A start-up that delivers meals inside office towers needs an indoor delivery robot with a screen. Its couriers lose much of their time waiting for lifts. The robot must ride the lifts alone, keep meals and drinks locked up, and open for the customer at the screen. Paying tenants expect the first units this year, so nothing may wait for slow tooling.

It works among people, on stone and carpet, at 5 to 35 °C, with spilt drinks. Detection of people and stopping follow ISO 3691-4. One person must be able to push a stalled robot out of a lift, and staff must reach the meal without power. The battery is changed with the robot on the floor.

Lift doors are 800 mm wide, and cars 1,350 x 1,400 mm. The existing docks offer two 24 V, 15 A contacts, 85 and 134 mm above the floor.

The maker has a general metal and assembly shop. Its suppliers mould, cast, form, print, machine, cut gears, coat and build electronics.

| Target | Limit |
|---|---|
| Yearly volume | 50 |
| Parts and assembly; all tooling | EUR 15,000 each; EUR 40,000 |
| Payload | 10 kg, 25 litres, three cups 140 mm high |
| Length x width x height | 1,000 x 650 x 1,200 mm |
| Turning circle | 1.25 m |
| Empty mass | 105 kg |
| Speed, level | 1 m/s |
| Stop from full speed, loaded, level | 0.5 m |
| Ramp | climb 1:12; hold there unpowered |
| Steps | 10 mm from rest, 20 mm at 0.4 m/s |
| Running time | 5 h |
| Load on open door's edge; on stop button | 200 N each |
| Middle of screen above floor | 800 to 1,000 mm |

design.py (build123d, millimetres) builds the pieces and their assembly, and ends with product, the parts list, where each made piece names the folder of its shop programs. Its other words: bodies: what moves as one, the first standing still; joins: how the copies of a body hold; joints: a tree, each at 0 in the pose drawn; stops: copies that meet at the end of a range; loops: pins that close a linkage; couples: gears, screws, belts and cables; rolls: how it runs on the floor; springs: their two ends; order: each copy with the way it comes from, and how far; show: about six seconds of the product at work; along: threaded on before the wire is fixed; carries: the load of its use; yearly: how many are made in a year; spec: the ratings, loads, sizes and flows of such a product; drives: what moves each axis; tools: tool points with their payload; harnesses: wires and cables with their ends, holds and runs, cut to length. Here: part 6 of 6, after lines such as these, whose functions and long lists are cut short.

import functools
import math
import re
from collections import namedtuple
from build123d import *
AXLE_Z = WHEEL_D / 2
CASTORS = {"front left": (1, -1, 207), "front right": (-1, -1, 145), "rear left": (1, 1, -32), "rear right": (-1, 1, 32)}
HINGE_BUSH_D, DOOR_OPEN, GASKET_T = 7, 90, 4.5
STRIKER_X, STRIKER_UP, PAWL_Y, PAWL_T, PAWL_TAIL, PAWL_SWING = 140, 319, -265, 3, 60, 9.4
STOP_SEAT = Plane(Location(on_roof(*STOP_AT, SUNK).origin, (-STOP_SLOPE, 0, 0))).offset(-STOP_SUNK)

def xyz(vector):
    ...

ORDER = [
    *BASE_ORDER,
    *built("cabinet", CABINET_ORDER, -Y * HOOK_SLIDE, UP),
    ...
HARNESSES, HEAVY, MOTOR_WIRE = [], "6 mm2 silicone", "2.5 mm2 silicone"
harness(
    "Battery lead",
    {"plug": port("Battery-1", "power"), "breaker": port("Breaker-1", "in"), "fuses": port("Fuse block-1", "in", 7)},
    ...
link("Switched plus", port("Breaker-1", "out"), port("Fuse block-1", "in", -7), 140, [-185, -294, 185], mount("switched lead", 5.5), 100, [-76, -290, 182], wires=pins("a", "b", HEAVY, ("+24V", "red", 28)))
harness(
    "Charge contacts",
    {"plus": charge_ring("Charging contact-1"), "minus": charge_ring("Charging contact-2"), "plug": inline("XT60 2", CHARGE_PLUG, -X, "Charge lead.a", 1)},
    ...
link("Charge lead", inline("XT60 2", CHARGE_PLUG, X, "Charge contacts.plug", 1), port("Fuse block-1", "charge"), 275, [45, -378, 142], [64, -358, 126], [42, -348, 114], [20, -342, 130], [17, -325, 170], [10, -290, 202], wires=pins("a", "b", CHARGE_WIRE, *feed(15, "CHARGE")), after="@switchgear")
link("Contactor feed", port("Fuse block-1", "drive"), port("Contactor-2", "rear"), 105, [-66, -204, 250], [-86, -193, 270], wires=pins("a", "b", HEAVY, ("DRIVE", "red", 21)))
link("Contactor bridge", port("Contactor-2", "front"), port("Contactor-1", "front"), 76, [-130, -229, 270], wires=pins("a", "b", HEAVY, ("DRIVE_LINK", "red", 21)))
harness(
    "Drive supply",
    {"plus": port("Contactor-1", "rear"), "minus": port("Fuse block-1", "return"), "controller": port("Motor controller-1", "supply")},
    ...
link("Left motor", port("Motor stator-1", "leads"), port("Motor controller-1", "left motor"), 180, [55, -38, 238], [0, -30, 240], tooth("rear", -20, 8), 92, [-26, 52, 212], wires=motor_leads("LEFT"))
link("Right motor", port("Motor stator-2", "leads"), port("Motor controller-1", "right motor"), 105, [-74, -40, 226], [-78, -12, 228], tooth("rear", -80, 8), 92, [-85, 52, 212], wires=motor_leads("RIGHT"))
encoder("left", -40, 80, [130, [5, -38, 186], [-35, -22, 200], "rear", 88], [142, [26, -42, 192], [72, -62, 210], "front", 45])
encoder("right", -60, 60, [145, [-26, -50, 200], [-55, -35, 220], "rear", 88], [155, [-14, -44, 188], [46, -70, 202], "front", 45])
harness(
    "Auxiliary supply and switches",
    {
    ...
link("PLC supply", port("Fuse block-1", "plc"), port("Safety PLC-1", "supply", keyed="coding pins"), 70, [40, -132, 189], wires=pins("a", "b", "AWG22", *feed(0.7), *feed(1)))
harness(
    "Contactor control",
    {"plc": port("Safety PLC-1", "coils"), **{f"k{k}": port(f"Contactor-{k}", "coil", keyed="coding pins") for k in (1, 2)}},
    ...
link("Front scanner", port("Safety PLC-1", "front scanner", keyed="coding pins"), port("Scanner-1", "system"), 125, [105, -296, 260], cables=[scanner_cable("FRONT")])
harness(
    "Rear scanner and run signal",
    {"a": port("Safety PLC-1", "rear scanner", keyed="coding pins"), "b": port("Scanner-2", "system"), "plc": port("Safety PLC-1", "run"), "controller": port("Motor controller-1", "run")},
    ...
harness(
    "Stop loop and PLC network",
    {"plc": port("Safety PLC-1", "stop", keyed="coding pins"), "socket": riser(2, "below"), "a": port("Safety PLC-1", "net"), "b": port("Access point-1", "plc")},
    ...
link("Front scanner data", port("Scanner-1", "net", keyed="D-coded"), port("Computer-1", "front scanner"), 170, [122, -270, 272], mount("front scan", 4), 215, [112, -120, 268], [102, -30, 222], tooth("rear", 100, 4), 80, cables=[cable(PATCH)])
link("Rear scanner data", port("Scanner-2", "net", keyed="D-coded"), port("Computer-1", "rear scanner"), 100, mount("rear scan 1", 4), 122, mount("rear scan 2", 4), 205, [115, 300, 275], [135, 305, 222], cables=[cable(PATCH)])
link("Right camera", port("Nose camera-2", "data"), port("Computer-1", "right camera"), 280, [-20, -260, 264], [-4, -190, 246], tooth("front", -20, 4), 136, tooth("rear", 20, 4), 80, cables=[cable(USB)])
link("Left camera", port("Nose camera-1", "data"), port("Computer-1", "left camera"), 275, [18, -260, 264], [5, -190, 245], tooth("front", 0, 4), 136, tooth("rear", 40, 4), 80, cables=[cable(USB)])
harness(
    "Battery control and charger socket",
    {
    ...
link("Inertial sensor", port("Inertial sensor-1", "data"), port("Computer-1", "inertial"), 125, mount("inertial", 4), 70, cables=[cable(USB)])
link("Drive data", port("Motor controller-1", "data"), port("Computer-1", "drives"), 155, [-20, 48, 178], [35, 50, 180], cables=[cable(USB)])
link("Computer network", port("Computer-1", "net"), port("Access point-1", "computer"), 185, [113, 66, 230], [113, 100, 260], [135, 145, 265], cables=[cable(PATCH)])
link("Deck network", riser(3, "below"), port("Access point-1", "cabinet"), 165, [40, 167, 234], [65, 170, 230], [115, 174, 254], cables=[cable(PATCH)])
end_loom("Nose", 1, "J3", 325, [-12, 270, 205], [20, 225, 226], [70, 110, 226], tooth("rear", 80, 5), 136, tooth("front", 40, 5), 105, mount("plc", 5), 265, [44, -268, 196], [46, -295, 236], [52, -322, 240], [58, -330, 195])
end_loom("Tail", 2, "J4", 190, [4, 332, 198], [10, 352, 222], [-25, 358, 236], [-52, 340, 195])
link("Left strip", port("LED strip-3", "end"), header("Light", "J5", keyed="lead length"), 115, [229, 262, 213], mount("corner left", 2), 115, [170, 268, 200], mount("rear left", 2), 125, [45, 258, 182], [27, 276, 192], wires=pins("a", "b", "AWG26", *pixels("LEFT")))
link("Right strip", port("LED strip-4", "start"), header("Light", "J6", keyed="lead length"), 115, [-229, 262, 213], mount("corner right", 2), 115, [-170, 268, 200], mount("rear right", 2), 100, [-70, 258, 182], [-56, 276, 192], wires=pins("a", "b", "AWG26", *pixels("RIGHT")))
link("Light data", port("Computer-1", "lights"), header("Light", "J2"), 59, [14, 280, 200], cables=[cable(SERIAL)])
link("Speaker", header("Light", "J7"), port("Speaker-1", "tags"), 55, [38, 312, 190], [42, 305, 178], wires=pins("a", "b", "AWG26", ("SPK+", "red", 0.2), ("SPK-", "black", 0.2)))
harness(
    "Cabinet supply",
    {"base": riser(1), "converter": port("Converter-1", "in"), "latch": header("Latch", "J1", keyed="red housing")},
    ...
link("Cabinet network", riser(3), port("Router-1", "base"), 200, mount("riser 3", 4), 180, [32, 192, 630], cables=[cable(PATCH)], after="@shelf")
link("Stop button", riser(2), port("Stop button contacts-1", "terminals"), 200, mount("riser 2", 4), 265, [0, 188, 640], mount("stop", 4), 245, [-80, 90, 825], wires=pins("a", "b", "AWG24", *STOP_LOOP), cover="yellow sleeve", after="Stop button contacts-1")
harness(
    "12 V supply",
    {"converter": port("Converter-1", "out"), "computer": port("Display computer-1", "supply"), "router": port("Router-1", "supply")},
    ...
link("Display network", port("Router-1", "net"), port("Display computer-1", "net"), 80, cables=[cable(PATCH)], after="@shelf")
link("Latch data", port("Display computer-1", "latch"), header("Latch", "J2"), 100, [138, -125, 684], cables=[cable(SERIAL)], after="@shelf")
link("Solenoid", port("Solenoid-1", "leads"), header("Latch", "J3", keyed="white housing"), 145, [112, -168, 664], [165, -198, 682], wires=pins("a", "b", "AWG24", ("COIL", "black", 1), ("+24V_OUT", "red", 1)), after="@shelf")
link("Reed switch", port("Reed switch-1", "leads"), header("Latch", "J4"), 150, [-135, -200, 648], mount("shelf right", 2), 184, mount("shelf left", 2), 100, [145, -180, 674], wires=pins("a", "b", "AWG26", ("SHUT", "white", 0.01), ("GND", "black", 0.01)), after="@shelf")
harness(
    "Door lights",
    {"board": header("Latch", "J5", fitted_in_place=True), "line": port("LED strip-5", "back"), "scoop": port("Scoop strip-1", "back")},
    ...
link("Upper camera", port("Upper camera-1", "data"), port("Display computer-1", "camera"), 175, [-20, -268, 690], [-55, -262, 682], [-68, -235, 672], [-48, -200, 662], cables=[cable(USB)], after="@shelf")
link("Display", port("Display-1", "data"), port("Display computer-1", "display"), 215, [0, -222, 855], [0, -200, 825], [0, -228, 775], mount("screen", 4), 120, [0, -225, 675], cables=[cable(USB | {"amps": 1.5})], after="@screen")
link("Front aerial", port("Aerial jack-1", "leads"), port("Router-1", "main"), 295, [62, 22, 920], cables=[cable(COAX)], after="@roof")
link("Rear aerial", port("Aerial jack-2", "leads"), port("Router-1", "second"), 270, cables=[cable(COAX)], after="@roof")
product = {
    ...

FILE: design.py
    # Rails
    #   24 V, 30 A: battery, SB50 plug, main breaker, fuse block. The dock's contacts charge at 15 A, and a cable charger at 10 A, each through a fuse and a diode.
    #   24 V drives, 25 A: fuse block, two contactors in series, motor controller, which precharges its own bus; 15 A for each motor.
    #   24 V auxiliary, 3 A each: computer, light board, converter. 2 A each: access point, latch board, controller logic, PLC logic, PLC outputs.
    #   12 V, 5 A: converter, for the display computer and router. 5 V: each board's regulator, 1 A, and the computers' USB ports.
    # Drivers and inputs
    #   Motors, 10.5 A and 20 A for 5 s: controller, by "Left motor" and "Right motor". Encoders and thermistors: controller, by "... encoder".
    #   The encoders' second outputs: PLC, which picks the scanners' fields by speed and direction, and trips on overspeed.
    #   Scanners: PLC, by "Front scanner" and "Rear scanner ..."; their scans: computer, by "... scanner data".
    #   Stop button: two PLC channels, by "Stop button" and "Stop loop ...". Reset button and key switch: PLC. On/off button: the battery's BMS, by "Battery control ...".
    #   Brakes, 0.3 A each: two safe outputs of the PLC, by "Auxiliary supply ...". Nothing else can reach their coils.
    #   A blocked field takes the run signal away, and the controller brakes; the PLC then closes the brakes and watches the standstill.
    #   The stop button, overspeed, a slow ramp or a move at standstill drops the run signal, both contactors and both brakes at once.
    #   With the key turned, the PLC opens the contactors and lifts the brakes for pushing; the stop button, or more than 0.5 m/s, closes them again.
    #   At the on/off button, or at 10 % of charge, the BMS warns the computer by CAN and opens its output 30 s later: every rail is then dead.
    #   The button or a charger wakes it. The 96 Wh that are left lift the brakes for 40 minutes; a flat pack takes the cable charger.
    #   Nose cameras, inertial sensor and battery data: computer. Display and upper camera: display computer.
    #   Ultrasonic units, belt lights and speaker: light board. Solenoid, reed switch and door lights: latch board. There is no fan.
    "harnesses": HARNESSES,
    "order": ORDER,
    "show": [
        {"move": {f"{corner} swivel": 90 - turn for corner, (_, _, turn) in CASTORS.items()}, "seconds": 0.6},
        {"move": {"roll": 800} | {f"{corner} castor": round(math.degrees(800 / AXLE_Z)) for corner in CASTORS}, "seconds": 2},
        {"move": {"pawl": PAWL_SWING}, "seconds": 0.3},
        {"move": {"door": DOOR_OPEN}, "seconds": 1.5},
        {"move": {"door": 0}, "seconds": 1.3},
        {"move": {"pawl": 0}, "seconds": 0.3},
    ],
    # Estimates: a base of 68 to 73 kg and its cabinet. It draws 118 W standing, and 54 W more for motors and brakes while it drives, half of the time; 90 % of 960 Wh are used.
    "spec": {
        "grams": 95000, "volts": 24, "watts": 145, "run_hours": 5.9,
        "loads": [{"joint": "door", "newtons": 200}, {"on": "Stop button head-1", "newtons": 200, "way": xyz(-STOP_SEAT.z_dir), "at": xyz(STOP_SEAT.offset(39).origin)}],
    },
}
